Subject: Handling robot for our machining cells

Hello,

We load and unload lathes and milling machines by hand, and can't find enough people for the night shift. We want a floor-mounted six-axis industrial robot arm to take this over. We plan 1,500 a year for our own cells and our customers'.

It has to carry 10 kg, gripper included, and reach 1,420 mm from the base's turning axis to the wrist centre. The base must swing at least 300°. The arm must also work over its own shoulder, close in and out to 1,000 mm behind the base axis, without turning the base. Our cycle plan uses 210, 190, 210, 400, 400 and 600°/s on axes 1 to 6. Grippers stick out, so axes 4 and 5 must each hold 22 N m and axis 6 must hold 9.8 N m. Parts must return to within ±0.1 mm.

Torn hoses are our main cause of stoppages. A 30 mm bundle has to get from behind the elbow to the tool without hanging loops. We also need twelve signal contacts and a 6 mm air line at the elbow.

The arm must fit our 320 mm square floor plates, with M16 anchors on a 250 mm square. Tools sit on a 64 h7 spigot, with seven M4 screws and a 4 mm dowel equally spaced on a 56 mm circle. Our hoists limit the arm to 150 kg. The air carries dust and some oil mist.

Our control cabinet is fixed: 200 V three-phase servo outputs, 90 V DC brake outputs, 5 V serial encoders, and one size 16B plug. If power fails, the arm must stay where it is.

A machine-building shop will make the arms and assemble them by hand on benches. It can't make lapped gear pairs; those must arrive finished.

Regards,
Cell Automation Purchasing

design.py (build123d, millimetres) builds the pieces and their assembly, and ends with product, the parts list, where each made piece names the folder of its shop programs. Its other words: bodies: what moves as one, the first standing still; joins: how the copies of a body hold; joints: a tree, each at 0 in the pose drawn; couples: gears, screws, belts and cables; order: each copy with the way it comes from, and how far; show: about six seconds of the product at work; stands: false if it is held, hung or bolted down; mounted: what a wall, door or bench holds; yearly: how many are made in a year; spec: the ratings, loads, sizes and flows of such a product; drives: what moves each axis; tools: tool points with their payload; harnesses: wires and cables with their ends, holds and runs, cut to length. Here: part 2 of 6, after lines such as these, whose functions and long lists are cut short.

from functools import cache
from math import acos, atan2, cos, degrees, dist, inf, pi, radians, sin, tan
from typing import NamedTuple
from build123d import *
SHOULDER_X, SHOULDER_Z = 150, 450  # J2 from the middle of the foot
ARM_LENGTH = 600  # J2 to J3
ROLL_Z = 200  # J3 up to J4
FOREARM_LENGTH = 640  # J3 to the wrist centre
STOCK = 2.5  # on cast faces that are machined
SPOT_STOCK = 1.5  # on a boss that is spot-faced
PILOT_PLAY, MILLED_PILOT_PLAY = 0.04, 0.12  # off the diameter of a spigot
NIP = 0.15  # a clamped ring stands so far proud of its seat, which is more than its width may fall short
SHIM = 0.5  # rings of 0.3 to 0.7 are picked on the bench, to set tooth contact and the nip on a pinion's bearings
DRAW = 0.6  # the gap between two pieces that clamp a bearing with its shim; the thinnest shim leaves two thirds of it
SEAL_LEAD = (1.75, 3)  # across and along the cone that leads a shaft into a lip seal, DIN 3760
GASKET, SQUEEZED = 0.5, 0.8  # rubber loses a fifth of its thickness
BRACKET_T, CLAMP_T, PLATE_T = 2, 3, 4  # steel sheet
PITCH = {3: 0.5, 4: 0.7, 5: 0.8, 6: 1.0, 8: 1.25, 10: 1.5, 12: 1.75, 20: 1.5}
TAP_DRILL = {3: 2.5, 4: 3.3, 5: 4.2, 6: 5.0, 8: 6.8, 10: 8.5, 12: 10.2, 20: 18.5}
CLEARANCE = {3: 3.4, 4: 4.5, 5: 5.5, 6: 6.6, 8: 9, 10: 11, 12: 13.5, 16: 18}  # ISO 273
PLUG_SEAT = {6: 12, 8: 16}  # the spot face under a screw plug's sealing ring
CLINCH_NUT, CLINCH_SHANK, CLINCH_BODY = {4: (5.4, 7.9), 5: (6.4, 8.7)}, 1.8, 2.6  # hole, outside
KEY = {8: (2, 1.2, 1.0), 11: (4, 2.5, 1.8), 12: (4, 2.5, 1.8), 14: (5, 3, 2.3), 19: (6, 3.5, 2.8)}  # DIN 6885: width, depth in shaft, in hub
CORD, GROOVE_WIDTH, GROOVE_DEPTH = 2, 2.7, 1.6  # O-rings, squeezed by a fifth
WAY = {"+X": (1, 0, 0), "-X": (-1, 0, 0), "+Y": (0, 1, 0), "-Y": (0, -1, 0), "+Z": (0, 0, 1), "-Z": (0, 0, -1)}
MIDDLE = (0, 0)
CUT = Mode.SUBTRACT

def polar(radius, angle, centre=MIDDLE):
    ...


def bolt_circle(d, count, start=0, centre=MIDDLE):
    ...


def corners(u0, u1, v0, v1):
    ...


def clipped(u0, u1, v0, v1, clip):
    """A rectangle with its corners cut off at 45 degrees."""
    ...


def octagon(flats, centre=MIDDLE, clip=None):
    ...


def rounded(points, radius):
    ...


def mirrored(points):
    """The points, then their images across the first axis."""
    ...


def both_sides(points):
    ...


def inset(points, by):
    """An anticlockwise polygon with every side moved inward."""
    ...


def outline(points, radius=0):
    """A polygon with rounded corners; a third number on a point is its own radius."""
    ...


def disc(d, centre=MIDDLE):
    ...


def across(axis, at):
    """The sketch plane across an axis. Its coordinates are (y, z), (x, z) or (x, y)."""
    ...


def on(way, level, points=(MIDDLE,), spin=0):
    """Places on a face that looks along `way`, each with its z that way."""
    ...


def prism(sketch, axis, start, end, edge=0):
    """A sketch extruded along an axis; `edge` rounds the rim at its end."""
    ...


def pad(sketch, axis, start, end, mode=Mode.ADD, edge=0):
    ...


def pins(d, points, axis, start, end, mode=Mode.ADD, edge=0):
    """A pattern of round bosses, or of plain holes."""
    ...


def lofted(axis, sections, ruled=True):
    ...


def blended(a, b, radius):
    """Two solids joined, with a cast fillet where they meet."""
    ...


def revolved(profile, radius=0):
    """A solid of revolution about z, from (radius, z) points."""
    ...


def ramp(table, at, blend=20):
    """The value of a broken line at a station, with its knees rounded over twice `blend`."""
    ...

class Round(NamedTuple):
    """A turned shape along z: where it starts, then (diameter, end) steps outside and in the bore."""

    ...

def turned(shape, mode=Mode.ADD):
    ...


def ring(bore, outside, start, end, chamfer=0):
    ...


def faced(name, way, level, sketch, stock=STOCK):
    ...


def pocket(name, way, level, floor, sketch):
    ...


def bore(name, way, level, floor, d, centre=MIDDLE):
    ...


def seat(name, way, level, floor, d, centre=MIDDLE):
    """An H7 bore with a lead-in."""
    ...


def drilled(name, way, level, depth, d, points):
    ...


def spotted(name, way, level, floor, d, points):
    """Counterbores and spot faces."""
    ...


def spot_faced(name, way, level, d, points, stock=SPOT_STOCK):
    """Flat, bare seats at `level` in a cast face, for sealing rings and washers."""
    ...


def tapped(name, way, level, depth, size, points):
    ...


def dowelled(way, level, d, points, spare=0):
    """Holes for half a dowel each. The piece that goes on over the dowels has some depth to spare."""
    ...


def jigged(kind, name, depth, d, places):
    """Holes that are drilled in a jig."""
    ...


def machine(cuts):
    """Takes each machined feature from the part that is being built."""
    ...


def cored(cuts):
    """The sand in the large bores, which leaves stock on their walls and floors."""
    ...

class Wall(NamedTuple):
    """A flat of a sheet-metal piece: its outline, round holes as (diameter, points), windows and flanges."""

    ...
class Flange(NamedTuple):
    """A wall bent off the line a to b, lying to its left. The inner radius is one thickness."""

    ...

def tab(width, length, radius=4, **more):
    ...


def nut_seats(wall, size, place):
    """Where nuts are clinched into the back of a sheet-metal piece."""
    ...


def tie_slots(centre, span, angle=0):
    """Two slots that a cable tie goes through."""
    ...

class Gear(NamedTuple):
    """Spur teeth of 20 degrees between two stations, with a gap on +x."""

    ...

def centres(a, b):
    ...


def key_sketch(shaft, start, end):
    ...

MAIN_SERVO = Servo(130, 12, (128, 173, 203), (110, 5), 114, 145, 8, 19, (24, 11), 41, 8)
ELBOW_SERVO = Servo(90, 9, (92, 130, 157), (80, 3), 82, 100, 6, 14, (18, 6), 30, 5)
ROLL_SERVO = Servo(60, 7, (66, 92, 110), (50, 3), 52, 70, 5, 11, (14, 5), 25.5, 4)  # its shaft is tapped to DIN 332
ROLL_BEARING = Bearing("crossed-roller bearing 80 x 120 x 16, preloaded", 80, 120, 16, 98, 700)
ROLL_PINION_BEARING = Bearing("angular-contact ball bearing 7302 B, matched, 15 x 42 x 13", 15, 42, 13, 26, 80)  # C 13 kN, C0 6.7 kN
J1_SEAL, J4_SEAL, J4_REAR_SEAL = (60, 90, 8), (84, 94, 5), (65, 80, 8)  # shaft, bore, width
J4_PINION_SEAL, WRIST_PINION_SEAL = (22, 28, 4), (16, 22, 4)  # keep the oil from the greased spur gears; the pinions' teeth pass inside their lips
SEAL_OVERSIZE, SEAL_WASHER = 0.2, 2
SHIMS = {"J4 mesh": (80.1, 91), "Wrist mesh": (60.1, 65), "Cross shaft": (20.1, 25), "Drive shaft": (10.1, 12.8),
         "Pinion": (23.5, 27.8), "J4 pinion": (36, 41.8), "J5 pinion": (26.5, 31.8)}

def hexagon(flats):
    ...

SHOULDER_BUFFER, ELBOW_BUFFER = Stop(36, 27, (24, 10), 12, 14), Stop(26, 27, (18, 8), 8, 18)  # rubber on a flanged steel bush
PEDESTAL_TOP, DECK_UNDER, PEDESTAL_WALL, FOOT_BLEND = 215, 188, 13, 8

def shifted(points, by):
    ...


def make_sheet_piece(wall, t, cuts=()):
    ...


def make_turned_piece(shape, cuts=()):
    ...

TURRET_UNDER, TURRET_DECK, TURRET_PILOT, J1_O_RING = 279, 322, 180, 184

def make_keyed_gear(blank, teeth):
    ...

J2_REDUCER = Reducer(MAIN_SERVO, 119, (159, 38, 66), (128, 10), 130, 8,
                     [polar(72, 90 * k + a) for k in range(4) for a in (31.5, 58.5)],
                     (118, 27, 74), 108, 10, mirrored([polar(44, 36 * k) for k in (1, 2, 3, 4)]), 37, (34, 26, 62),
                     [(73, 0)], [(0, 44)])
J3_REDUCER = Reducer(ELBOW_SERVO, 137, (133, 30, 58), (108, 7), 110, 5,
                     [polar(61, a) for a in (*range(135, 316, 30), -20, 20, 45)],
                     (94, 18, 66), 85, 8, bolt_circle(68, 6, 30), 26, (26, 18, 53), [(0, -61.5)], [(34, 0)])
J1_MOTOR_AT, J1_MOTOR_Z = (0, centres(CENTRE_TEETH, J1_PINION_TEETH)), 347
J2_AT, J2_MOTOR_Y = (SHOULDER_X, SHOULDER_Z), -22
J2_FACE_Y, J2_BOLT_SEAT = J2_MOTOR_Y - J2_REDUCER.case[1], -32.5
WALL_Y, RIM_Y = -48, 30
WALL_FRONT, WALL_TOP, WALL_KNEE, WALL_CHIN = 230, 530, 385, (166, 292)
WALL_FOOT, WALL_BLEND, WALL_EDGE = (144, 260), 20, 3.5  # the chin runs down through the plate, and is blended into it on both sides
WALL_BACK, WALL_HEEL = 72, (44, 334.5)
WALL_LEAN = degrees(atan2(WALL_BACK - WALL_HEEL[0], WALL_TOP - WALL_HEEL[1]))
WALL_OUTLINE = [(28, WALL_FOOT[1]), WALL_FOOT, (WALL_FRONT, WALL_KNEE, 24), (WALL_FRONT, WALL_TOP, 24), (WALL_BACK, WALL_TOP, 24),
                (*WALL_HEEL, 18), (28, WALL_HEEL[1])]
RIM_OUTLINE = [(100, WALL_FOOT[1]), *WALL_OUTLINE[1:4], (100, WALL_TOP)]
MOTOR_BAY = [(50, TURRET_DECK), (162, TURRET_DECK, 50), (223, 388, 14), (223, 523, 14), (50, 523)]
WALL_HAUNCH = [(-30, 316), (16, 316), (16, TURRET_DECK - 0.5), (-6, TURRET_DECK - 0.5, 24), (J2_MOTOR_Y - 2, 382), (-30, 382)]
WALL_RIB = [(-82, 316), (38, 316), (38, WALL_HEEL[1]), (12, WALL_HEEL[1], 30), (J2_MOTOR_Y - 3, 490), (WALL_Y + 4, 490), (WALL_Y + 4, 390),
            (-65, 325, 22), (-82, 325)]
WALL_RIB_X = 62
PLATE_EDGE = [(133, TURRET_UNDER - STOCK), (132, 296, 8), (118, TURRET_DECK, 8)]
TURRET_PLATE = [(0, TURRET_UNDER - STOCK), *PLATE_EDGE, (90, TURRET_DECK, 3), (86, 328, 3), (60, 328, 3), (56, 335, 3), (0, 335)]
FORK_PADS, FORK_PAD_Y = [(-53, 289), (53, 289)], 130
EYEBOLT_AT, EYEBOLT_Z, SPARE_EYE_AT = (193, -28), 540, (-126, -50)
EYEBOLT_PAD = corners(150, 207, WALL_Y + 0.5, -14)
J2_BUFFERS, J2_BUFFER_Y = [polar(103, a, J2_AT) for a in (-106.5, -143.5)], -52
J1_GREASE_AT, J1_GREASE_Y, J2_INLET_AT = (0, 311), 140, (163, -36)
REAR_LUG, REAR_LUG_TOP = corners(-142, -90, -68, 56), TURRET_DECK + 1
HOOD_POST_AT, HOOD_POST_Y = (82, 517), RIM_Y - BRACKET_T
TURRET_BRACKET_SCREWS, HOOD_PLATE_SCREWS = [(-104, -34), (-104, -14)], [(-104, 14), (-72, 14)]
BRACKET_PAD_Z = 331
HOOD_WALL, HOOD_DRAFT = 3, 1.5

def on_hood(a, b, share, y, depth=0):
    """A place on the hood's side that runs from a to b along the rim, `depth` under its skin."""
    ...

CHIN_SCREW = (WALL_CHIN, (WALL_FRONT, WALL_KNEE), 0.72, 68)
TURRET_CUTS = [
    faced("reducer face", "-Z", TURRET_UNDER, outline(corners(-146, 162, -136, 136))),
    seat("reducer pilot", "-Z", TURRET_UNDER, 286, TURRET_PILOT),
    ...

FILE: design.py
def wall_blends():
    """The fillets between the plate and both sides of the shoulder wall."""
    plate = revolved([(0, PEDESTAL_TOP), (PLATE_EDGE[1][0], PEDESTAL_TOP), *PLATE_EDGE[1:], (0, TURRET_DECK)])
    wall = prism(outline(corners(-WALL_FRONT, WALL_FRONT, PEDESTAL_TOP, WALL_TOP)), "Y", WALL_Y, RIM_Y)
    reach = [(WALL_RIB_X - 8, WALL_FOOT[1]), WALL_FOOT, (WALL_FRONT, WALL_KNEE), (WALL_RIB_X - 8, WALL_KNEE)]
    return blended(plate, wall, WALL_BLEND) & prism(outline(inset(reach, WALL_EDGE + 0.5)), "Y", -100, 100)


@cache
def turret_skin():
    with BuildPart() as part:
        pad(outline(WALL_OUTLINE), "Y", J2_MOTOR_Y - 2, WALL_Y, edge=WALL_EDGE)
        pad(outline(RIM_OUTLINE), "Y", J2_MOTOR_Y - 2, RIM_Y)
        add(wall_blends())
        pad(outline(MOTOR_BAY), "Y", J2_MOTOR_Y - 2, RIM_Y + 2 * WALL_BLEND, CUT)
        pad(disc(2 * WALL_FRONT), "Z", WALL_FOOT[1], TURRET_UNDER - STOCK, CUT)
        rib = prism(outline(WALL_RIB), "X", 0, WALL_RIB_X).rotate(Axis((WALL_HEEL[0], 0, WALL_HEEL[1]), WAY["+Y"]), WALL_LEAN)
        add([web & prism(outline(WALL_OUTLINE), "Y", -100, 100) for web in (rib, prism(outline(WALL_HAUNCH), "X", WALL_RIB_X - 5, WALL_FRONT))])
        add(revolved(TURRET_PLATE))
        pad(MAIN_SERVO.face(J2_AT), "Y", J2_MOTOR_Y - 3, J2_MOTOR_Y + STOCK)
        pad(disc(158, J2_AT), "Y", J2_FACE_Y - STOCK, WALL_Y + 6)
        pins(SHOULDER_BUFFER.d - 4, J2_BUFFERS, "Y", J2_BUFFER_Y, -10, edge=3)
        pad(MAIN_SERVO.face(J1_MOTOR_AT), "Z", 327, J1_MOTOR_Z + STOCK)
        pad(disc(72, J1_MOTOR_AT), "Z", 330, 283, edge=5)
        pad(outline(corners(-58, 58, 40, 100), 10), "Z", 316, 330)
        pad(disc(24, J1_GREASE_AT), "Y", 120, J1_GREASE_Y, edge=2)
        for x, z in FORK_PADS:
            pad(outline([(x - 17, TURRET_UNDER - STOCK), (x + 17, TURRET_UNDER - STOCK), (x + 17, z + 17, 6),
                         (x - 17, z + 17, 6)]), "Y", -FORK_PAD_Y, FORK_PAD_Y)
        pad(outline(REAR_LUG, 8), "Z", TURRET_UNDER - STOCK, REAR_LUG_TOP, edge=3)
        pad(outline(EYEBOLT_PAD, 12), "Z", WALL_TOP - 6, EYEBOLT_Z, edge=1.5)
        pins(18, TURRET_BRACKET_SCREWS + HOOD_PLATE_SCREWS, "Z", 316, BRACKET_PAD_Z)
        pad(disc(14, HOOD_POST_AT), "Y", J2_MOTOR_Y - 3, HOOD_POST_Y)
        pad(outline(corners(-44, -30, SHOULDER_Z - 12, SHOULDER_Z + 12), 2), "X", WALL_FRONT - 2, WALL_FRONT + 2)  # for the zero mark
        ear = corners(-10, 60, -6, 0)
        add(on_hood(*CHIN_SCREW, HOOD_WALL) * prism(outline(ear), "X", -11, 11))
    return part.part


def turret_rooms():
    return cored(TURRET_CUTS)


def make_turret():
    with BuildPart() as part:
        add(turret_skin())
        add(turret_rooms(), mode=CUT)
        machine(TURRET_CUTS)
    return part.part


# ---------------------------------------------------------------- Shoulder hood and the plate behind it
HOOD_END, HOOD_EDGE, HOOD_TOP, HOOD_BACK, HOOD_BOTTOM = 192, 18, 562, -138, 318
HOOD_SPRUE_AT = (54, 433)
HOOD_SIDES = {  # how each side runs with y, before its draft
    "front": [(160, WALL_FRONT), (210, 208)],
    "low top": [(160, WALL_TOP), (210, 508)],
    "high top": [(146, HOOD_TOP), (210, 520)],
    "back": [(98, HOOD_BACK), (210, -66)],
    "bottom": [(176, HOOD_BOTTOM), (210, 340)],
    "chin": [(45, WALL_CHIN[1]), (176, HOOD_BOTTOM - 2), (210, 338)],
}


def hood_section(y):
    front, low, high, back, bottom, chin = (ramp(table, y, 12) for table in HOOD_SIDES.values())
    slope = (WALL_FRONT - WALL_CHIN[0]) / (WALL_KNEE - WALL_CHIN[1])
    return [(back, bottom, 24), (70, bottom, 40), (125, chin, 40), (front - slope * (WALL_KNEE - chin), chin, 24),
            (front, WALL_KNEE, 24), (front, low, 24), (118, low, 60), (48, high, 60), (-0.3 * (-back) - 5, high, 40),
            (back, high - 0.55 * (-back - 30), 24)]


@cache
def hood_body(wall):
    stations = [(y, 0) for y in range(RIM_Y, HOOD_END - HOOD_EDGE, 8)]
    stations += [(HOOD_END - HOOD_EDGE + (HOOD_EDGE - wall) * sin(radians(a)), (HOOD_EDGE - wall) * (1 - cos(radians(a))))
                 for a in (0, 25, 48, 68, 86)]
    sections = []
    for y, rounding in stations:
        by = wall + rounding + (y - RIM_Y) * tan(radians(HOOD_DRAFT))
        sections.append((y, outline([(x, z, r - wall - rounding / 2) for x, z, r in inset(hood_section(y), by)])))
    return lofted("Y", sections, ruled=False)


def sprue_recess():
    return lofted("Y", [(HOOD_END - 0.6, disc(20, HOOD_SPRUE_AT)), (HOOD_END + 0.4, disc(23, HOOD_SPRUE_AT))])


def shoulder_hood_notch():
    return prism(outline([(-150, 0), (175, 0), (120, 80, 20), (76, 142, 20), (-150, 142)]), "Z", 270, 327)


HOOD_TOP_SCREWS = [((30, HOOD_TOP), (-30, HOOD_TOP), share, 42) for share in (0.15, 0.85)]
HOOD_BACK_SCREWS = [((HOOD_BACK, 480), (HOOD_BACK, 440), 0.5, 42)]
HOOD_SCREWS = [on_hood(*screw) for screw in (*HOOD_TOP_SCREWS, *HOOD_BACK_SCREWS, CHIN_SCREW)]
SHOULDER_HOOD_CUTS = [jigged("drill", "screws", 6, CLEARANCE[5], [place * Pos(0, 0, 1) for place in HOOD_SCREWS])]


def make_shoulder_hood():
    with BuildPart() as part:
        add(hood_body(0))
        add(hood_body(HOOD_WALL), mode=CUT)
        add([shoulder_hood_notch(), sprue_recess()], mode=CUT)
        machine(SHOULDER_HOOD_CUTS)
    return part.part


# The plate stands across y, in (x, z), and its tabs reach into the hood.
PLATE_TOP, PLATE_BACK = HOOD_TOP - HOOD_WALL - 2 * BRACKET_T - 0.05, HOOD_BACK + HOOD_WALL + 2 * BRACKET_T + 0.05
PLATE_FOOT, HOOD_NUT_REACH = BRACKET_PAD_Z + 2 * BRACKET_T, 9.8
HOOD_TIE_Z, J1_LEAD_TIE, J2_LEAD_TIE = 465, (-48, 505), (66, 440)  # the trunk is tied high, and has all the length below to twist in
HOOD_PLATE = Wall(
    [(-116, PLATE_FOOT), (-62, PLATE_FOOT), (-62, 350, 3), (83, 350, 3), (83, 502, 3), (90, 509, 3), (90, 536, 3),
     (48, PLATE_TOP - 1, 3), (32, PLATE_TOP - 1),
     (32, PLATE_TOP - 4), (30, PLATE_TOP - 4), (30, PLATE_TOP), (-30, PLATE_TOP), (-30, PLATE_TOP - 4), (-32, PLATE_TOP - 4),
     (-32, PLATE_TOP - 1), (-54, PLATE_TOP - 1, 3), (PLATE_BACK, 503), (PLATE_BACK, 350), (-116, 342)],
    holes=[(CLEARANCE[6], [HOOD_POST_AT])],
    windows=[outline(corners(-122, -66, 375, 460), 8), *tie_slots((0, HOOD_TIE_Z), 24), *tie_slots(J1_LEAD_TIE, 14, 90),
             *tie_slots(J2_LEAD_TIE, 14)],
    flanges=[Flange((-30, PLATE_TOP), (30, PLATE_TOP), -90 - HOOD_DRAFT, tab(60, 18, holes=[(CLINCH_NUT[5][0], [(9, HOOD_NUT_REACH), (51, HOOD_NUT_REACH)])])),
             Flange((PLATE_BACK, 440), (PLATE_BACK, 480), -90 - HOOD_DRAFT, tab(40, 18, holes=[(CLINCH_NUT[5][0], [(20, HOOD_NUT_REACH)])])),
             Flange((-62, PLATE_FOOT), (-116, PLATE_FOOT), 90,
                    tab(54, 22, holes=[(CLEARANCE[6], [(-62 - x, RIM_Y - 2 * BRACKET_T - y) for x, y in HOOD_PLATE_SCREWS])]))])
HOOD_PLATE_PLACE = across("Y", RIM_Y).location


def make_hood_plate():
    return make_sheet_piece(HOOD_PLATE, BRACKET_T)


# The bracket that leads the harness out to the J2 loop: a foot and an upright.
TURRET_BRACKET_X, TURRET_TIE, TURRET_TIE_DIP = -58, (-82, 390), 32
TURRET_BEND = TURRET_BRACKET_X - 2 * PLATE_T
TURRET_UPRIGHT = Wall([(0, 0), (40, 0), (42, 5, 2), (84, 18, 6), (112, 58, 6), (88, 74, 6), (0, 14)],
                      windows=tie_slots((-4 - TURRET_TIE[0], TURRET_TIE[1] - BRACKET_PAD_Z - 2 * PLATE_T), 24, 90 - TURRET_TIE_DIP))
TURRET_BRACKET = Wall([(-114, -44, 4), (TURRET_BEND, -44), (TURRET_BEND, -4), (-114, -4, 4)], [(CLEARANCE[6], TURRET_BRACKET_SCREWS)],
                      flanges=[Flange((TURRET_BEND, -4), (TURRET_BEND, -44), 90, TURRET_UPRIGHT)])


def make_turret_bracket():
    return make_sheet_piece(TURRET_BRACKET, PLATE_T)


# ---------------------------------------------------------------- Upper arm (origin on J2, z toward J3)
ARM_HALF = [(75, 81), (205, 55), (475, 55), (560, 68)]  # station, size
ARM_CREST_HALF = [(20, 64), (208, 38), (512, 38), (580, 51)]
ARM_INNER = [(88, -91.5), (200, -125), (470, -125), (528, -106.5)]
ARM_KNEE = [(20, -112), (90, -118), (208, -152), (490, -152), (580, -130)]
ARM_OUTER = [(20, -131), (208, -194), (515, -194), (580, -153)]
CHANNEL_FLOOR = [(66, -122), (215, -163), (500, -163), (550, -145)]
ARM_WALL, HUB_Y, HEAD_Y = 7, -132, -154
J3_AT = (0, ARM_LENGTH)
J2_ARM_Y, J3_ARM_Y, CARRIER_RECESS = -90, -105, 6
CORE_HOLE = 45
ARM_INNER_WALL = 12  # it carries the arm's twist round the core holes
CORE_HOLES = [Plane((0, ramp(ARM_INNER, z), z), (1, 0, 0), (0, 2, ramp(ARM_INNER, z - 1) - ramp(ARM_INNER, z + 1))).location
              for z in (158, 300, 440)]
COVER_Y, COVER_SCREWS = -195, corners(-27, 27, 206, 514)
J2_GREASE = [(-40, 0), (40, 0)]
ARM_EARTH_AT, ARM_EARTH_Y = (19, 320), -167
ARM_DOWELS = [dowelled("+Y", J2_ARM_Y - CARRIER_RECESS, 6, J2_REDUCER.carrier_dowel),
              dowelled("+Y", J3_ARM_Y - CARRIER_RECESS, 6, shifted(J3_REDUCER.carrier_dowel, J3_AT))]
UPPER_ARM_CUTS = [
    faced("J2 face", "+Y", J2_ARM_Y, disc(146)),
    seat("J2 carrier", "+Y", J2_ARM_Y, J2_ARM_Y - CARRIER_RECESS, J2_REDUCER.carrier[0]),
    tapped("J2 carrier bolts", "+Y", J2_ARM_Y - CARRIER_RECESS, 21, 10, J2_REDUCER.carrier_bolts),
    pocket("J2 grease way", "+Y", J2_ARM_Y - CARRIER_RECESS, -99, outline(corners(-48, 48, -11, 11), 10.5)),
    faced("J3 face", "+Y", J3_ARM_Y, disc(122, J3_AT)),
    seat("J3 carrier", "+Y", J3_ARM_Y, J3_ARM_Y - CARRIER_RECESS, J3_REDUCER.carrier[0], J3_AT),
    tapped("J3 carrier bolts", "+Y", J3_ARM_Y - CARRIER_RECESS, 18, 8, shifted(J3_REDUCER.carrier_bolts, J3_AT)),
    *ARM_DOWELS,
    spotted("J2 grease plugs", "-Y", HUB_Y, HUB_Y + 3, 25, J2_GREASE),
    tapped("J2 grease ports", "-Y", HUB_Y + 3, 12, 8, J2_GREASE),
    drilled("J2 grease holes", "-Y", HUB_Y + 3, 32, TAP_DRILL[8], J2_GREASE),
    spotted("J3 grease plug", "-Y", HEAD_Y, HEAD_Y + 3, 25, [J3_AT]),
    tapped("J3 grease port", "-Y", HEAD_Y + 3, 12, 8, [J3_AT]),
    drilled("J3 grease hole", "-Y", HEAD_Y + 3, 42, TAP_DRILL[8], [J3_AT]),
    tapped("cover screws", "-Y", COVER_Y, 17, 8, COVER_SCREWS),
    spotted("earth point", "-Y", ARM_EARTH_Y - STOCK, ARM_EARTH_Y, 18, [ARM_EARTH_AT]),
    jigged("tap", "earth screw", 8.5, 4, on("-Y", ARM_EARTH_Y, [ARM_EARTH_AT])),
]


def arm_side(z):
    """Half of the arm's section, from the inner face round to the crest."""
    half, crest = ramp(ARM_HALF, z), ramp(ARM_CREST_HALF, z)
    return [(half, ramp(ARM_INNER, z), 6), (half, ramp(ARM_KNEE, z), 22), (crest, ramp(ARM_OUTER, z), 4)]


def stop_lug(inner, outer, toward, centre):
    """The lug that meets a joint's buffers."""
    spread = (-24, -12, 0, 12, 24)
    heel = [polar(inner, toward + a, centre) for a in (spread[-1], spread[0])]
    return outline([polar(outer, toward + a, centre) for a in spread] + heel, 8)


def arm_channel():
    """The trough in the outer side, in which the harness lies."""
    sections = []
    for z in range(5, ARM_LENGTH, 21):
        half = ramp(ARM_CREST_HALF, z) - ARM_WALL
        sections.append((z, outline(corners(-half, half, -210, ramp(CHANNEL_FLOOR, z)), 4)))
    return lofted("Z", sections, ruled=False)


@cache
def upper_arm_skin():
    stations = range(0, ARM_LENGTH + 1, 15)
    with BuildPart() as part:
        add(lofted("Z", [(z, outline(both_sides(arm_side(z)))) for z in stations], ruled=False))
        for z, way in ((0, 1), (ARM_LENGTH, -1)):  # the round ends
            side = arm_side(z)
            revolve(Pos(0, 0, z) * outline([(0, side[0][1]), *side, (0, side[-1][1])]), Axis((0, 0, z), (0, way, 0)), 180)
        add(arm_channel(), mode=CUT)
        pad(disc(120), "Y", -115, HUB_Y)
        pad(disc(94, J3_AT), "Y", -135, HEAD_Y)
        pins(15, COVER_SCREWS, "Y", -152, COVER_Y)
        pad(disc(13, ARM_EARTH_AT), "Y", -160, ARM_EARTH_Y - STOCK)
        for side in (-1, 1):  # for the zero marks
            pad(outline(corners(-132, -108, 50, 72), 2), "X", side * 66, side * 82)
        pad(disc(144), "Y", J2_ARM_Y - 10, J2_ARM_Y + STOCK)
        pad(disc(120, J3_AT), "Y", J3_ARM_Y - 10, J3_ARM_Y + STOCK)
        pad(stop_lug(88, 122, 90, MIDDLE), "Y", -108, -64, edge=4)
        pad(stop_lug(75, 104, -90, J3_AT), "Y", -122, -86, edge=4)
    return part.part


def upper_arm_rooms():
    sections = []
    for z in range(130, 491, 20):
        half = ramp(ARM_HALF, z) - ARM_WALL
        side = [(half, ramp(ARM_INNER, z) - ARM_INNER_WALL), (half - 3, ramp(CHANNEL_FLOOR, z) + ARM_WALL)]
        sections.append((z, outline(both_sides(side), 5)))
    return [lofted("Z", sections, ruled=False), *[place * prism(disc(CORE_HOLE), "Z", -ARM_INNER_WALL - 4, 4) for place in CORE_HOLES]]


def make_upper_arm():
    with BuildPart() as part:
        add(upper_arm_skin())
        add(upper_arm_rooms(), mode=CUT)
        machine(UPPER_ARM_CUTS)
    return part.part


@cache
def make_core_plug():
    with BuildPart() as part:
        turned(Round(-ARM_INNER_WALL - 3, [(CORE_HOLE + 3, -ARM_INNER_WALL - 0.5), (CORE_HOLE + 1, 0)]))  # the bead springs out behind the wall
        pad(disc(CORE_HOLE - 6), "Z", -ARM_INNER_WALL - 3, -2, CUT)
        pad(disc(7), "Z", 0, 1, edge=0.6)
    return part.part


COVER_HALF, COVER_BEND = 36, 191
COVER_TIES = [250, 470]
COVER_TAIL = Wall([(0, 0), (72, 0), (72, 55, 3), (62, 57), (62, 65, 3), (10, 65, 3), (10, 57), (0, 55, 3)],
                  [(4, [(x, 49) for x in (8, 16, 56, 64)])], tie_slots((36, 15), 38) + tie_slots((36, 37), 38))
HARNESS_COVER = Wall([(-COVER_HALF, COVER_BEND), (COVER_HALF, COVER_BEND), (COVER_HALF, 528, 4), (18, 560, 4), (-52, 530, 4),
                      (-COVER_HALF, 504)],
                     [(CLEARANCE[8], COVER_SCREWS), (6, corners(-27, 27, 228, 494)), (4, [(-40, 529), (-33, 532), (14, 548), (21, 543)])],
                     [slot for z in COVER_TIES for slot in tie_slots((0, z), 30)] + tie_slots((-13, 539), 28, 24),
                     [Flange((COVER_HALF, COVER_BEND), (-COVER_HALF, COVER_BEND), -16, COVER_TAIL)])


def make_harness_cover():
    return make_sheet_piece(HARNESS_COVER, CLAMP_T)


# ---------------------------------------------------------------- Elbow casing with the J4 gearbox (origin on J3)
J4_AT = (0, ROLL_Z)
GEARBOX_BACK, GEARBOX_CREASE, GEARBOX_FRONT = 73, 140, 182
GEARBOX_FLATS, GEARBOX_NOSE = 171, 139
GEARBOX_PAD, GEARBOX_TOP = 90, ROLL_Z + 93
CARRIER_X, ROLL_BEARING_X = 106, 157
ROLL_SHOULDER, J4_BATH_FLOOR = ROLL_BEARING_X + ROLL_BEARING.width, ROLL_BEARING_X + NIP
J4_CLAMP_SCREWS, J4_OIL_WAYS = (bolt_circle(128, count, start) for count, start in ((12, 15), (2, 90)))
CARRIER_SCREWS = bolt_circle(149, 6, 0)
BACK_COVER_SCREWS = bolt_circle(171, 8, 22.5)

J4_PINION_TEETH, J4_WHEEL_TEETH, J4_HYPOID_RATIO = Gear(1, 24, 16, 26), Gear(1, 60, 12, 22), 30
J4_HYPOID_AT = (135, 18)
J4_MOTOR_AT = (J4_HYPOID_AT[0] - centres(J4_PINION_TEETH, J4_WHEEL_TEETH), J4_HYPOID_AT[1])
SKIRT_UNDER, SKIRT_TOP, SKIRT_EDGE, NECK_BLEND, J4_MOTOR_Z = 62, 103, 7, 5, 54
J4_BEARINGS_Z, J4_SHOULDER, J4_SEAL_FLOOR = (92, 111), 124, 129.5
J4_RETAINER_Z, J4_NIP = J4_BEARINGS_Z[0] - SHIM, 0.05
J4_ROOM_TOP = J4_RETAINER_Z + J4_NIP
J4_RETAINER_SCREWS = bolt_circle(52, 6, 30)
NECK = [(86, -46), (140, -46), (161, -16), (161, 42), (140, 70), (86, 70)]
SKIRT = [(55, -52), (138, -52), (177, -24), (177, 50), (146, 68), (100, 76), (55, 76)]
J4_GEAR_ROOM = [(76, 2, 15), (118, -16, 20), (169, -16, 33), (169, 52, 33), (118, 52, 20), (76, 34, 15)]
J4_PLATE = rounded([(61, -25), (160, -25), (174, -16), (174, 49), (156, 61), (61, 61)], 4)
J4_PLATE_SCREWS = [(96, -18), (164, -13), (164, 48), (96, 54)]
J4_PLATE_DOWELS = dowelled("-Z", SKIRT_UNDER, 4, [(70, -18), (70, 54)])  # they set the spur pair's centres
J3_MOTOR_Y, J3_BOLT_SEAT, J3_WALL_D, CHEEK_Y = -45, -52, 136, -72
J3_FACE_Y = J3_MOTOR_Y - J3_REDUCER.case[1]
CHEEK = [(0, -40), (62, -52, 6), (122, 14, 10), (122, 98, 10), (62, 98, 8), (52, 75, 8), (-47, 75, 4), (-47, 30)]
SHELF_TOP, SHELF_SIDE = 75, 48
J3_BUFFER, J3_BUFFER_Y = polar(89, 36), -74
J3_GREASE_AT, J3_GREASE_X = [(-65, 0)], SPOT_STOCK - J3_WALL_D / 2  # the inlet; the outlet is in the arm
J3_GREASE_SEAT = spot_faced("J3 grease plug seat", "-X", J3_GREASE_X, PLUG_SEAT[6], J3_GREASE_AT)
CLAMP_SCREWS, CHEEK_SCREW = [(104, 56), (104, 78)], (104, 6)
CHEEK_INNER, TIE_MOUNT_AT, TIE_MOUNT_HEIGHT, TIE_MOUNT_SEAT = J3_MOTOR_Y - 2, (100, 42), 7, 2  # for the wrist harness
LUG_Y, LUG_SCREWS = 86, [(63, 74), (86, 74)]
SIGHT_GLASS_AT = (123, 224)
J4_OIL_PORTS = bolt_circle(126, 2, 90, J4_AT)  # vent above, fill and drain below
ENTRY = Pos(GEARBOX_BACK, *J4_AT) * Rot(135, 0, 0) * Pos(0, 0, GEARBOX_FLATS / 2)  # the facet where the wrist leads go in
ENTRY_SCREWS, ENTRY_HOLE, ENTRY_T, GROMMET = [(20, -8), (31, 26)], (14, 15), 2, (11, 18)
ELBOW_HOOD_RIM, ELBOW_HOOD_END = -59, 122
ELBOW_HOOD_SCREWS = on("-X", -J3_WALL_D / 2, [(-53, 0)]) + on("-Z", -J3_WALL_D / 2, [(0, -53)])
ELBOW_CUTS = [
    faced("J3 reducer face", "-Y", J3_FACE_Y, disc(134)),
    seat("J3 reducer pilot", "-Y", J3_FACE_Y, -67.5, J3_REDUCER.pilot[0]),
    bore("J3 grease room", "-Y", -67.5, -62, 98),
    bore("J3 grease room floor", "-Y", -62, -60, 86),  # stepped, so that the motor's screws end in metal
    bore("input gear", "-Y", -60, -43, 44),
    drilled("J3 case bolts", "-Y", J3_FACE_Y, 25, CLEARANCE[5], J3_REDUCER.case_bolts),
    dowelled("-Y", J3_FACE_Y, 6, J3_REDUCER.case_dowel, 1),
    *ELBOW_BUFFER.cuts("-Y", J3_BUFFER_Y, [J3_BUFFER], thread=22),
    tapped("clamp plate screws", "-Y", CHEEK_Y, 12, 6, CLAMP_SCREWS),
    faced("J3 motor face", "+Y", J3_MOTOR_Y, ELBOW_SERVO.face(more=1)),
    seat("J3 motor pilot", "+Y", J3_MOTOR_Y, -49, ELBOW_SERVO.pilot[0]),
    spotted("J3 case bolt heads", "+Y", J3_MOTOR_Y, J3_BOLT_SEAT, 11, J3_REDUCER.case_bolts),
    spot_faced("sight glass seat", "+Y", GEARBOX_PAD, 28, [SIGHT_GLASS_AT]),
    J3_GREASE_SEAT,
    faced("back face", "-X", GEARBOX_BACK, outline(octagon(GEARBOX_FLATS + 12, J4_AT))),
    bore("cable room", "-X", GEARBOX_BACK, CARRIER_X, 158, J4_AT),
    seat("bearing carrier", "-X", CARRIER_X, 116, 138, J4_AT),
    bore("oil bath", "-X", 116, J4_BATH_FLOOR, 137, J4_AT),
    seat("roll bearing", "-X", J4_BATH_FLOOR, ROLL_SHOULDER, ROLL_BEARING.outside, J4_AT),
    bore("bearing relief", "-X", ROLL_SHOULDER, 175, 111, J4_AT),
    jigged("tap", "clamp ring screws", 11, 4, on("-X", J4_BATH_FLOOR, shifted(J4_CLAMP_SCREWS, J4_AT))),
    jigged("tap", "carrier screws", 10, 4, on("-X", CARRIER_X, shifted(CARRIER_SCREWS, J4_AT))),
    tapped("back cover screws", "-X", GEARBOX_BACK, 9, 4, shifted(BACK_COVER_SCREWS, J4_AT)),
    faced("front face", "+X", GEARBOX_FRONT, outline(octagon(GEARBOX_NOSE + 2, J4_AT))),
    seat("front seal", "+X", GEARBOX_FRONT, 176, J4_SEAL[1], J4_AT),
    bore("roll tube", "+X", 176, 168, 92, J4_AT),
    faced("motor plate face", "-Z", SKIRT_UNDER, outline(inset(J4_PLATE, -1))),
    pocket("spur gear room", "-Z", SKIRT_UNDER, J4_ROOM_TOP, outline(J4_GEAR_ROOM)),
    seat("pinion bearings", "-Z", J4_ROOM_TOP, J4_SHOULDER + SHIM, ROLL_PINION_BEARING.outside, J4_HYPOID_AT),
    seat("pinion seal", "-Z", J4_SHOULDER + SHIM, J4_SEAL_FLOOR, J4_PINION_SEAL[1], J4_HYPOID_AT),
    spotted("pinion head", "-Z", J4_SEAL_FLOOR, 142, J4_PINION_SEAL[0] + 2, [J4_HYPOID_AT]),
    J4_PLATE_DOWELS,
    jigged("tap", "J3 motor screws", 11, 6, on("+Y", J3_MOTOR_Y, ELBOW_SERVO.bolts())),
    jigged("tap", "motor plate screws", 10, 5, on("-Z", SKIRT_UNDER, J4_PLATE_SCREWS)),
    jigged("tap", "retainer screws", 10, 4, on("-Z", J4_ROOM_TOP, shifted(J4_RETAINER_SCREWS, J4_HYPOID_AT))),
    jigged("tap", "connector panel screws", 12, 6, on("+Y", LUG_Y, LUG_SCREWS)),
    jigged("tap", "sight glass", 9, 20, on("+Y", GEARBOX_PAD, [SIGHT_GLASS_AT])),
    jigged("drill", "sight hole", 34, 10, on("+Y", GEARBOX_PAD, [SIGHT_GLASS_AT])),
    jigged("tap", "oil plugs", 10.5, 8, on("+X", GEARBOX_FRONT, J4_OIL_PORTS)),
    jigged("drill", "oil ways", 16, 4, on("-X", J4_BATH_FLOOR, shifted(J4_OIL_WAYS, J4_AT))),
    jigged("drill", "cover screw", 26, CLEARANCE[4], on("-Y", CHEEK_Y, [CHEEK_SCREW])),
    jigged("tap", "tie mount", 8, 4, on("+Y", CHEEK_INNER, [TIE_MOUNT_AT])),
    jigged("tap", "J3 grease port", 8, 6, J3_GREASE_SEAT.seats),
    jigged("drill", "J3 grease way", 19, TAP_DRILL[4], J3_GREASE_SEAT.seats),
    jigged("tap", "entry plate screws", 14, 4, [ENTRY * Pos(*p) for p in ENTRY_SCREWS]),
    jigged("drill", "wrist leads", 12, 23, [ENTRY * Pos(*ENTRY_HOLE)]),
    jigged("tap", "second buffer place", 14, 8, on("-Y", J3_BUFFER_Y, [polar(87, 15)])),
    jigged("tap", "hood screws", 9, 4, ELBOW_HOOD_SCREWS),
    jigged("tap", "equipment holes", 8, 6, on("+Y", GEARBOX_PAD, [(91, 176), (91, 224)]) + on("+Y", SHELF_SIDE, [(-38, 68.5), (11, 68.5)])
           + on("-Y", CHEEK_Y, [(-38, 68.5)]) + on("+Z", SHELF_TOP + 4, corners(-30, 19, -34, 32))),
]


def elbow_neck():
    """The neck, and its blends into the skirt and into the straight part of the gearbox."""
    neck = prism(outline(NECK, 8), "Z", SKIRT_TOP - 10, 170)
    skirt = prism(disc(3 * GEARBOX_FRONT), "Z", SKIRT_UNDER, SKIRT_TOP)
    gearbox = prism(outline(octagon(GEARBOX_FLATS, J4_AT), 9), "X", GEARBOX_BACK, GEARBOX_FRONT)
    return [neck, blended(skirt, neck, NECK_BLEND) & prism(outline(inset(SKIRT, SKIRT_EDGE + 0.5), 3), "Z", SKIRT_TOP - 1, SKIRT_TOP + 2 * NECK_BLEND),
            blended(gearbox, neck, NECK_BLEND) & prism(outline(corners(-100, 100, SKIRT_TOP, 160)), "X", GEARBOX_BACK + 1, GEARBOX_CREASE - 0.5)]


@cache
def elbow_skin():
    octagons = [(GEARBOX_BACK - STOCK, GEARBOX_FLATS), (GEARBOX_CREASE, GEARBOX_FLATS),
                (GEARBOX_FRONT, GEARBOX_NOSE), (GEARBOX_FRONT + STOCK, GEARBOX_NOSE)]
    with BuildPart() as part:
        add(lofted("X", [(x, outline(octagon(flats, J4_AT), 9)) for x, flats in octagons]))
        pad(outline(SKIRT, 10), "Z", SKIRT_UNDER + 1, SKIRT_TOP, edge=SKIRT_EDGE)
        for piece in elbow_neck():
            add(piece)
        pad(outline(corners(GEARBOX_BACK + 1, 136, -28, 28), 5), "Z", 280, GEARBOX_TOP, edge=2)
        for side in (-1, 1):
            pad(outline(corners(GEARBOX_BACK + 5, 101, 170, 230), 4), "Y", side * 80, side * GEARBOX_PAD, edge=2)
        pad(disc(34, SIGHT_GLASS_AT), "Y", 70, GEARBOX_PAD + SPOT_STOCK, edge=2)
        pad(outline(J4_PLATE), "Z", SKIRT_UNDER - STOCK, SKIRT_UNDER + 2)
        pad(outline(CHEEK), "Y", J3_MOTOR_Y - 2, CHEEK_Y)
        pad(disc(J3_WALL_D), "Y", J3_MOTOR_Y - 2, CHEEK_Y)
        pad(disc(132), "Y", J3_FACE_Y - STOCK, CHEEK_Y)
        pad(ELBOW_SERVO.face(), "Y", J3_MOTOR_Y - 2, J3_MOTOR_Y + STOCK)
        pad(outline([(52, 62), (72, 4), (98, 13), (78, 71)], 12), "Y", CHEEK_Y, J3_BUFFER_Y)
        pad(outline(corners(-47, 60, -60, SHELF_SIDE), 5), "Z", SKIRT_UNDER, SHELF_TOP)
        pins(20, corners(-30, 19, -34, 32), "Z", SHELF_TOP, SHELF_TOP + 4, edge=1.5)
        pad(outline(corners(55.5, 96, SKIRT_UNDER + 2, 86), 5), "Y", 60, LUG_Y)
    return part.part


def elbow_rooms():
    return [*cored(ELBOW_CUTS), prism(outline([(x, y, r - STOCK) for x, y, r in inset(J4_GEAR_ROOM, STOCK)]), "Z",
                                      SKIRT_UNDER - STOCK - 1, J4_BEARINGS_Z[0] - STOCK, edge=3)]


def make_elbow_casing():
    with BuildPart() as part:
        add(elbow_skin())
        add(elbow_rooms(), mode=CUT)
        machine(ELBOW_CUTS)
    return part.part


# The round pieces on J4 have their z along the axis, at the casing's stations.
ROLL_FACE, ROLL_BORE, ROLL_PILOT = 187, 60, 66
RING_GEAR_X, RING_SCREW_SEAT, RING_GEAR_END = 143, 146, ROLL_BEARING_X + 1
FOREARM_BOLTS, FOREARM_DOWEL = mirrored([polar(36, a) for a in (60, 90, 120)]), [(36, 0)]  # all clear of the forearm's wall
J4_RING_SCREWS = bolt_circle(73, 12, 15)
ROLL_TUBE = Round(124, [(J4_REAR_SEAL[0], RING_SCREW_SEAT), (ROLL_PILOT - PILOT_PLAY, RING_GEAR_END + DRAW), (ROLL_BEARING.bore, ROLL_SHOULDER),
                        (91, 175.5), (J4_SEAL[0], ROLL_FACE)], [(ROLL_BORE, ROLL_FACE)], 0.3, cone="-Z")
ROLL_TUBE_CUTS = [tapped("forearm bolts", "+Z", ROLL_FACE, 12, 6, FOREARM_BOLTS), dowelled("+Z", ROLL_FACE, 6, FOREARM_DOWEL),
                  jigged("tap", "ring gear screws", 9, 4, on("-Z", RING_GEAR_END + DRAW, J4_RING_SCREWS))]
# The conduit turns with the forearm. The tool's cables run inside it, and the wrist's own leads lie between it and the roll tube.
CONDUIT_D, CONDUIT_WALL, CONDUIT_X, V_RING_STRETCH = 38, 1, (69, 214.5), 1
# The leads wind on a drum, which stands off centre on the conduit and so lets them down into the roll tube on its thin side
DRUM_D, DRUM_OFFSET, DRUM_X, DRUM_LIP = 60, 9, (80.5, 116.5), 2
DRUM_THIN, DRUM_TIE_ANGLE, DRUM_TIE_X = 200, 345, 112
DRUM_AT = polar(-DRUM_OFFSET, DRUM_THIN)
# A set screw in its thick side holds the drum, which has to come off before the forearm or the bearing carrier can
DRUM_SCREW, DRUM_SCREW_X, DRUM_WALL = (6, 16), 92, (DRUM_D - CONDUIT_D) / 2 + DRUM_OFFSET
DRUM_SCREW_MOUTH = Pos(0, *DRUM_AT) * Rot(DRUM_THIN + 90, 0, 0) * Pos(DRUM_SCREW_X, 0, DRUM_D / 2)
DRUM_CUTS = [pocket("room for the tie", "+X", DRUM_X[1], DRUM_TIE_X - 9, disc(DRUM_D - 2 * DRUM_LIP, DRUM_AT)),
             bore("conduit", "+X", DRUM_TIE_X - 9, DRUM_X[0] - 0.5, CONDUIT_D + 0.2),
             jigged("drill", "tie", DRUM_LIP + 0.5, 5, [Pos(0, *DRUM_AT) * Rot(DRUM_TIE_ANGLE - 90, 0, 0) * Pos(DRUM_TIE_X - 6, 0, DRUM_D / 2)]),
             jigged("tap", "set screw", DRUM_WALL + 2.5 * PITCH[DRUM_SCREW[0]], DRUM_SCREW[0], [DRUM_SCREW_MOUTH])]
CARRIER_O_RING, CARRIER_GROOVE = 134, 109
BEARING_CARRIER = Round(100, [(157, CARRIER_X), (138 - MILLED_PILOT_PLAY, 114), (135, 123), (92, 138)],
                        [(129, 119), (J4_REAR_SEAL[1], 135), (74, 138)], 1, mouth=5, cove=12)  # it closes the oil bath, holds the rear seal, and is dished to give the leads room
CARRIER_GROOVE_CUT = ring(138 - 2 * GROOVE_DEPTH, 140, CARRIER_GROOVE, CARRIER_GROOVE + 2.65)
BEARING_CARRIER_CUTS = [drilled("screws", "-Z", BEARING_CARRIER.start, 7, CLEARANCE[4], CARRIER_SCREWS)]
BACK_COVER_T = 3
BACK_COVER = Wall(rounded(octagon(GEARBOX_FLATS), 9), [(CONDUIT_D + 2, [MIDDLE]), (CLEARANCE[4], BACK_COVER_SCREWS)])
ENTRY_PLATE = Wall(rounded(corners(1, 36, -18, 32), 5), [(GROMMET[1], [ENTRY_HOLE]), (CLEARANCE[4], ENTRY_SCREWS)])
J4_PINION = Round(ROLL_SERVO.shoulder[1], [(19, J4_PINION_TEETH.start), (J4_PINION_TEETH.tip, J4_PINION_TEETH.end)],
                  [(ROLL_SERVO.shaft, J4_PINION_TEETH.end)], 0.3)
J4_WHEEL_SHAFT = 12  # its M5 end screw takes the thrust one way
J4_WHEEL = Round(0, [(22, J4_WHEEL_TEETH.start), (J4_WHEEL_TEETH.tip, J4_WHEEL_TEETH.end)], [(J4_WHEEL_SHAFT, J4_WHEEL_TEETH.end)], 0.3)
J4_SPACING = J4_BEARINGS_Z[1] - J4_BEARINGS_Z[0] - ROLL_PINION_BEARING.width
J4_INNER_SPACER, J4_OUTER_SPACER = ring(15.1, 21, 0, J4_SPACING, 0.3), ring(36, 41.9, 0, J4_SPACING, 0.3)
J4_RETAINER = ring(SHIMS["J4 pinion"][0], 63, 0, 6, 0.3)  # it takes the pinion's thrust, 5.7 kN at the drive's peak
J4_RETAINER_CUTS = [drilled("screws", "+Z", J4_RETAINER.end, J4_RETAINER.end + 1, CLEARANCE[4], J4_RETAINER_SCREWS)]
J4_CLAMP_RING = Wall(disc(136.5), [(111, [MIDDLE]), (CLEARANCE[4], J4_CLAMP_SCREWS + J4_OIL_WAYS)])
J4_PLATE_CUTS = [seat("motor pilot", "-Z", J4_MOTOR_Z, J4_MOTOR_Z + 4, ROLL_SERVO.pilot[0], J4_MOTOR_AT),
                 bore("pinion", "-Z", J4_MOTOR_Z + 4, SKIRT_UNDER + 0.5, 30, J4_MOTOR_AT),
                 tapped("motor screws", "-Z", J4_MOTOR_Z, 10, 5, ROLL_SERVO.bolts(J4_MOTOR_AT)),
                 drilled("plate screws", "-Z", J4_MOTOR_Z, 9, CLEARANCE[5], J4_PLATE_SCREWS),
                 dowelled("-Z", J4_MOTOR_Z, 4, J4_PLATE_DOWELS.at, 4)]
J4_HYPOID_END = J4_BEARINGS_Z[0] - J4_WHEEL.end + 0.5
J4_WHEEL_KEY = (J4_HYPOID_END + 2, J4_HYPOID_END + 16)
J4_HYPOID_THREAD = tapped("shaft end", "-Z", J4_HYPOID_END, 13, 5, [MIDDLE])


def make_roll_tube():
    return make_turned_piece(ROLL_TUBE, ROLL_TUBE_CUTS)


def make_bearing_carrier():
    with BuildPart() as part:
        turned(BEARING_CARRIER)
        turned(CARRIER_GROOVE_CUT, CUT)
        machine(BEARING_CARRIER_CUTS)
    return part.part


def make_back_cover():
    return make_sheet_piece(BACK_COVER, BACK_COVER_T)


def make_entry_plate():
    return make_sheet_piece(ENTRY_PLATE, ENTRY_T)


def make_grommet():
    """Slit, so that it goes round the leads after their plugs have passed the hole."""
    bore, hole = GROMMET
    with BuildPart() as part:
        turned(Round(-2, [(hole + 4, 0), (hole, ENTRY_T), (hole + 4, ENTRY_T + 4)], [(bore, ENTRY_T + 4)]))
        pad(outline(corners(0, hole, -0.1, 0.1)), "Z", -2, ENTRY_T + 4, CUT)
    return part.part


def make_tie_mount():
    with BuildPart() as part:
        pad(outline(corners(-5, 5, -8, 8), 1), "Z", 0, TIE_MOUNT_HEIGHT)
        pad(outline(corners(-2.6, 2.6, 4, 5.7)), "Y", -8, 8, CUT)
        turned(Round(0, [(CLEARANCE[4], TIE_MOUNT_SEAT), (8, TIE_MOUNT_HEIGHT)], chamfer=0), CUT)
    return part.part


def make_conduit():
    return make_turned_piece(ring(CONDUIT_D - 2 * CONDUIT_WALL, CONDUIT_D, *CONDUIT_X))


def make_lead_drum():
    with BuildPart() as part:
        pad(disc(DRUM_D, DRUM_AT), "X", *DRUM_X)
        machine(DRUM_CUTS)
    return part.part


def make_edge_bush():
    """Rounds the conduit's mouth, at z = 0, for the tool's cables."""
    r = CONDUIT_D / 2 - CONDUIT_WALL + SEAL_OVERSIZE / 2
    with BuildPart() as part:
        add(revolved([(r - 1, -3, 2), (r + 2, -3), (r + 2, 0), (r, 0), (r, 8), (r - 0.4, 10), (r - 1, 9)]))
    return part.part


def make_v_ring():
    """Stretched over the conduit; its lip, at z = 0, runs on the back cover."""
    r = (CONDUIT_D - V_RING_STRETCH) / 2
    with BuildPart() as part:
        add(revolved([(r, 2.5), (r + 4.5, 0), (r + 5.5, 0), (r + 2, 2.5), (r + 5, 2.5), (r + 5, 6), (r, 6)]))
    return part.part


def make_j4_clamp_ring():
    return make_sheet_piece(J4_CLAMP_RING, PLATE_T)


def make_j4_pinion():
    return make_keyed_gear(J4_PINION, J4_PINION_TEETH)


def make_j4_wheel():
    return make_keyed_gear(J4_WHEEL, J4_WHEEL_TEETH)


def make_j4_inner_spacer():
    return make_turned_piece(J4_INNER_SPACER)


def make_j4_outer_spacer():
    return make_turned_piece(J4_OUTER_SPACER)


def make_j4_retainer():
    return make_turned_piece(J4_RETAINER, J4_RETAINER_CUTS)


def make_j4_motor_plate():
    with BuildPart() as part:
        pad(outline(J4_PLATE), "Z", J4_MOTOR_Z, SKIRT_UNDER)
        machine(J4_PLATE_CUTS)
    return part.part


# The hypoid stages come from a gear maker as lapped sets. They are drawn to their pitch surfaces, with room for the tips of their teeth
def make_j4_ring_gear():
    with BuildPart() as part:
        turned(Round(RING_GEAR_X, [(130, 150), (91, ROLL_BEARING_X - SHIM), (ROLL_BEARING.bore - MILLED_PILOT_PLAY, RING_GEAR_END)],
                     [(106, RING_SCREW_SEAT), (ROLL_PILOT, RING_GEAR_END)], 0.2))
        pins(CLEARANCE[4], J4_RING_SCREWS, "Z", RING_SCREW_SEAT, RING_GEAR_END, CUT)
    return part.part


def make_j4_hypoid():
    with BuildPart() as part:
        turned(Round(J4_HYPOID_END, [(J4_WHEEL_SHAFT, J4_BEARINGS_Z[0] + 0.3), (ROLL_PINION_BEARING.journal, J4_SHOULDER),
                                     (J4_PINION_SEAL[0], J4_SEAL_FLOOR + 0.5 + SEAL_LEAD[1])], chamfer=0.3, cone="+Z"))
        add(revolved([(0, J4_SEAL_FLOOR), (7.7, J4_SEAL_FLOOR), (7.7, 138), (6.6, 149), (0, 149)]))  # 19.4 over the tips
        pad(key_sketch(J4_WHEEL_SHAFT, *J4_WHEEL_KEY), "X", J4_WHEEL_SHAFT / 2 - KEY[J4_WHEEL_SHAFT][1], J4_WHEEL_SHAFT, CUT)
        machine([J4_HYPOID_THREAD])
    return part.part


# ---------------------------------------------------------------- Elbow covers
ELBOW_HOOD_FRONT, ELBOW_HOOD_TOP = 61, 60


def elbow_hood_body(wall):
    """A round-backed cup over the J3 motor, with its top sloping off at the end."""
    r, start = J3_WALL_D / 2 + 0.35 + HOOD_WALL, ELBOW_HOOD_RIM - bool(wall)
    sections = []
    for y in (start, ELBOW_HOOD_END - wall):
        by = wall + (y - ELBOW_HOOD_RIM) * tan(radians(HOOD_DRAFT))
        sections.append((y, outline([(by - r, by - r, r - by - 0.5), (ELBOW_HOOD_FRONT - by, by - r, 14 - wall),
                                     (ELBOW_HOOD_FRONT - by, ELBOW_HOOD_TOP - by, 14 - wall),
                                     (by - r, ELBOW_HOOD_TOP - by, ELBOW_HOOD_TOP - by - 0.5)])))
    cup = lofted("Y", sections)
    cup = cup.fillet(9 - wall, cup.faces().sort_by(Axis.Y)[-1].edges())
    return cup - prism(outline([(72, 62 - 1.15 * wall), (130, 29 - 1.15 * wall), (130, 62)]), "X", -80, 80)


def elbow_hood_notches():
    return [prism(outline([(-90, -70), (90, -70), (90, -46), (-90, -46)]), "Z", 7, 80),
            prism(outline([(18, -70), (90, -70), (90, -46), (20, -46)]), "Z", -80, 30),
            prism(outline([(-70, -54), (84, -50), (84, 40), (-70, 44)]), "X", 48, 90)]


ELBOW_HOOD_SEATS = [place * Pos(0, 0, HOOD_WALL + 0.3) for place in ELBOW_HOOD_SCREWS]
ELBOW_HOOD_CUTS = [jigged("drill", "screws", 6, CLEARANCE[4], [place * Pos(0, 0, 1) for place in ELBOW_HOOD_SEATS])]


def make_elbow_hood():
    with BuildPart() as part:
        add(elbow_hood_body(0))
        add(elbow_hood_body(HOOD_WALL), mode=CUT)
        add(elbow_hood_notches(), mode=CUT)
        machine(ELBOW_HOOD_CUTS)
    return part.part


# The cover in front of the J4 motor stands across x, in (y, z); the connector panel across y, in (x, z).
ELBOW_COVER_X, ELBOW_COVER_KNEE, ELBOW_COVER_LOW = 127, 9, -58
ELBOW_COVER_SIDES = (J3_MOTOR_Y + 2, LUG_Y - 2 * BRACKET_T)
ELBOW_COVER_WIDTH = ELBOW_COVER_SIDES[1] - ELBOW_COVER_SIDES[0]
USER_SOCKET_AT, AIR_OUTLET_AT = (114, 28), (98, -2)
PANEL_EAR = Flange((ELBOW_COVER_WIDTH, 60), (ELBOW_COVER_WIDTH, 18), -90,
                   Wall([(0, 0), (42, 0), (42, 45, 3), (0, 7.5, 2)], [(CLINCH_NUT[4][0], [(13, 9), (35, 29)])]))
CHEEK_NUT = (CHEEK_SCREW[1] - ELBOW_COVER_LOW - 2, ELBOW_COVER_X - BRACKET_T - CHEEK_SCREW[0])
ELBOW_COVER = Wall(corners(*ELBOW_COVER_SIDES, ELBOW_COVER_LOW, ELBOW_COVER_KNEE), flanges=[
    Flange((ELBOW_COVER_SIDES[0], ELBOW_COVER_KNEE), (ELBOW_COVER_SIDES[1], ELBOW_COVER_KNEE), 48,
           Wall([(0, 0), (ELBOW_COVER_WIDTH, 0), (ELBOW_COVER_WIDTH, 71, 2), (-54, 71, 2), (-54, 3, 2), (0, 3)], flanges=[PANEL_EAR])),
    Flange((ELBOW_COVER_SIDES[1], ELBOW_COVER_KNEE - 3), (ELBOW_COVER_SIDES[1], ELBOW_COVER_LOW + 2), -90, tab(62, 12)),
    Flange((ELBOW_COVER_SIDES[0], ELBOW_COVER_LOW + 2), (ELBOW_COVER_SIDES[0], ELBOW_COVER_KNEE - 3), -90,
           Wall([(0, 0), (62, 0), (62, 10, 2), (70, 14, 3), (70, 27, 3), (10, 61, 3), (0, 61, 3)], [(CLINCH_NUT[4][0], [CHEEK_NUT])])),
    Flange((ELBOW_COVER_SIDES[1], ELBOW_COVER_LOW), (ELBOW_COVER_SIDES[0], ELBOW_COVER_LOW), -90, tab(ELBOW_COVER_WIDTH, 62, 2))])
ELBOW_COVER_PLACE = across("X", ELBOW_COVER_X).location
PANEL_COVER_SCREWS = [(at.position.X, at.position.Z) for at in nut_seats(ELBOW_COVER, 4, ELBOW_COVER_PLACE)[:2]]
CONNECTOR_PANEL = Wall([(62, -62, 2), (129, -62, 2), (129, 9), (184, 59, 1), (96, 59), (96, 84, 5), (55, 84, 5), (55, 63, 2), (62, 61)],
                       [(CLEARANCE[6], LUG_SCREWS), (CLEARANCE[4], PANEL_COVER_SCREWS), (22, [USER_SOCKET_AT]), (12, [AIR_OUTLET_AT])])
# The clamp plate takes the end of the J3 loop on its tongue, and its cheek screens the leads behind it.
CLAMP_BEND, CLAMP_TOP, CLAMP_HEIGHT, CLAMP_STAND = 115, 86, 40, 19
CLAMP_CHEEK = Wall([(0, 0), (CLAMP_HEIGHT, 0), (CLAMP_HEIGHT, 8, 2), (72, 8, 2), (24, 56, 2), (0, 48, 4)],
                   windows=tie_slots((21, 29), 24, 120), flanges=[Flange((0, 3), (0, 23), 72, tab(20, 25))])
CLAMP_WEB = tab(CLAMP_HEIGHT, CLAMP_STAND, 0, flanges=[Flange((0, CLAMP_STAND), (CLAMP_HEIGHT, CLAMP_STAND), -90, CLAMP_CHEEK)])
CLAMP_LINE = (CLAMP_BEND, CLAMP_TOP), (CLAMP_BEND, CLAMP_TOP - CLAMP_HEIGHT)
CLAMP_PLATE = Wall([(96, CLAMP_TOP - CLAMP_HEIGHT, 4), *CLAMP_LINE[::-1], (92, CLAMP_TOP, 4), (92, 70, 4)],
                   [(CLEARANCE[6], CLAMP_SCREWS)], flanges=[Flange(*CLAMP_LINE, 90, CLAMP_WEB)])


def make_elbow_cover():
    return make_sheet_piece(ELBOW_COVER, BRACKET_T)


def make_connector_panel():
    return make_sheet_piece(CONNECTOR_PANEL, BRACKET_T)


def make_clamp_plate():
    return make_sheet_piece(CLAMP_PLATE, CLAMP_T)


def make_user_socket():
    with BuildPart() as part:
        turned(Round(-9, [(22, 0), (32, 3), (24, 12)]))
        pad(disc(18), "Z", 10, 12, CUT)
    return part.part


@cache
def make_air_elbow():
    with BuildPart() as part:
        turned(Round(-10, [(12, 0), (14, 30)]))
        pad(hexagon(17), "Z", 0, 6)
        with Locations((0, 0, 30)):
            Sphere(8)
        pad(disc(15, (0, 30)), "X", 0, 24, edge=2)
        pad(disc(6, (0, 30)), "X", 12, 24, CUT)
    return part.part


# ---------------------------------------------------------------- Forearm and wrist drive (origin at the wrist centre)
FOREARM_ROOT, COLLAR_END, FOREARM_STEP, FOREARM_END = -456, -425, -303, -140
FOREARM_HALF, FOREARM_OUT, FOREARM_IN, ROOT_RIM = 50, -112, -26, -82
ROOT_SEAT, FOREARM_PARTING = ROOT_RIM + GASKET, -55
ROLL_SEAT, CONDUIT_SEAT = ROLL_FACE - FOREARM_LENGTH, -441
LEAD_WAY = [(-459, -15), (-459, -31), (-453, -32), (-446, -38), (-446, -50), (-420, -50), (-420, -32), (-428, -32), (-445, -15)]
STEP_NOTCH = [(ROOT_RIM + 2, 39), (-92, 38.5, 3), (-100.5, 30, 3)]  # half of the way that the step and the root cover leave for the J6 motor
FOREARM_ROOM = [(-107, -45, 3), (-32, -45, 4), (-32, 45, 4), (-107, 45, 3), (-107, 35, 1), (-103, 33, 1),
                (-103, -33, 1), (-107, -35, 1)]
WEB_BACK, ROOM_HALF = FOREARM_ROOM[2][:2]
CHANNEL_HALF = 38  # under the root cover the section is open, so its walls are thick
STEP_RIB, WALL_RUN_OUT = FOREARM_STEP + 10, 28
# Two gussets lead these walls into the collar. They lie flush in the sides of the cable guide
GUSSET_TOP, GUSSET_TOE, GUSSET_BLEND, GUSSET_GAP = -7, COLLAR_END + 20, 30, 1.5
GUSSET = [(COLLAR_END + STOCK, GUSSET_TOP), (COLLAR_END, GUSSET_TOP), (COLLAR_END, WEB_BACK), (GUSSET_TOE + 20, WEB_BACK),
          (GUSSET_TOE + 14, FOREARM_IN), (GUSSET_TOE, FOREARM_IN, GUSSET_BLEND)]
FOREARM_MOUTH = [(-90, -44), (-44.5, -44), (-35, -34.5), (-35, 35.5), (-42.5, 43), (-91, 43), (-101, 33), (-101, -33)]  # milled with the dowel holes
ROOT_COVER_SCREWS = [corners(-449, -314, -43, 43)[k] for k in (0, 3, 1, 2)]
MID_COVER, MID_COVER_SCREWS, MID_SEAT = corners(-285, -143, -37, 37), corners(-278, -150, -29, 29), -110.5
MID_WINDOW = rounded(clipped(-272, -156, -27, 27, 8), 6)
GUIDE_SCREWS, GUIDE_TAIL_SCREWS = [(-290, -44), (-290, 44)], [(-147, -36), (-147, 36)]
WRIST_PINION_TEETH, WRIST_WHEEL_TEETH = Gear(0.8, 24, 11, 19), Gear(0.8, 30, 11, 19)
WRIST_CENTRES = centres(WRIST_PINION_TEETH, WRIST_WHEEL_TEETH)
J5_HYPOID_RATIO, J6_HYPOID_RATIO = 50, 19  # J6's motor also makes up J5's motion, so it needs the lower ratio
J5_MESH, J6_MESH, J6_MOTOR_MESH = -15, -30, 80  # the way from each wheel to its pinion
J5_HYPOID_AT, J6_HYPOID_AT = (-87, 16), (-90, -16)
J5_MOTOR_AT = polar(WRIST_CENTRES, J5_MESH, J5_HYPOID_AT)
SHAFT_AT = polar(WRIST_CENTRES, J6_MESH, J6_HYPOID_AT)
J6_MOTOR_AT = polar(WRIST_CENTRES, J6_MOTOR_MESH, SHAFT_AT)
WRIST_BACK, WRIST_FLANGE = -130, -118
WRIST_BOLT_SEAT = WRIST_FLANGE - SPOT_STOCK
J6_MOTOR_X, CASE_BACK, CASE_FRONT, CASE_SIDE = -294, -284, -252, -36
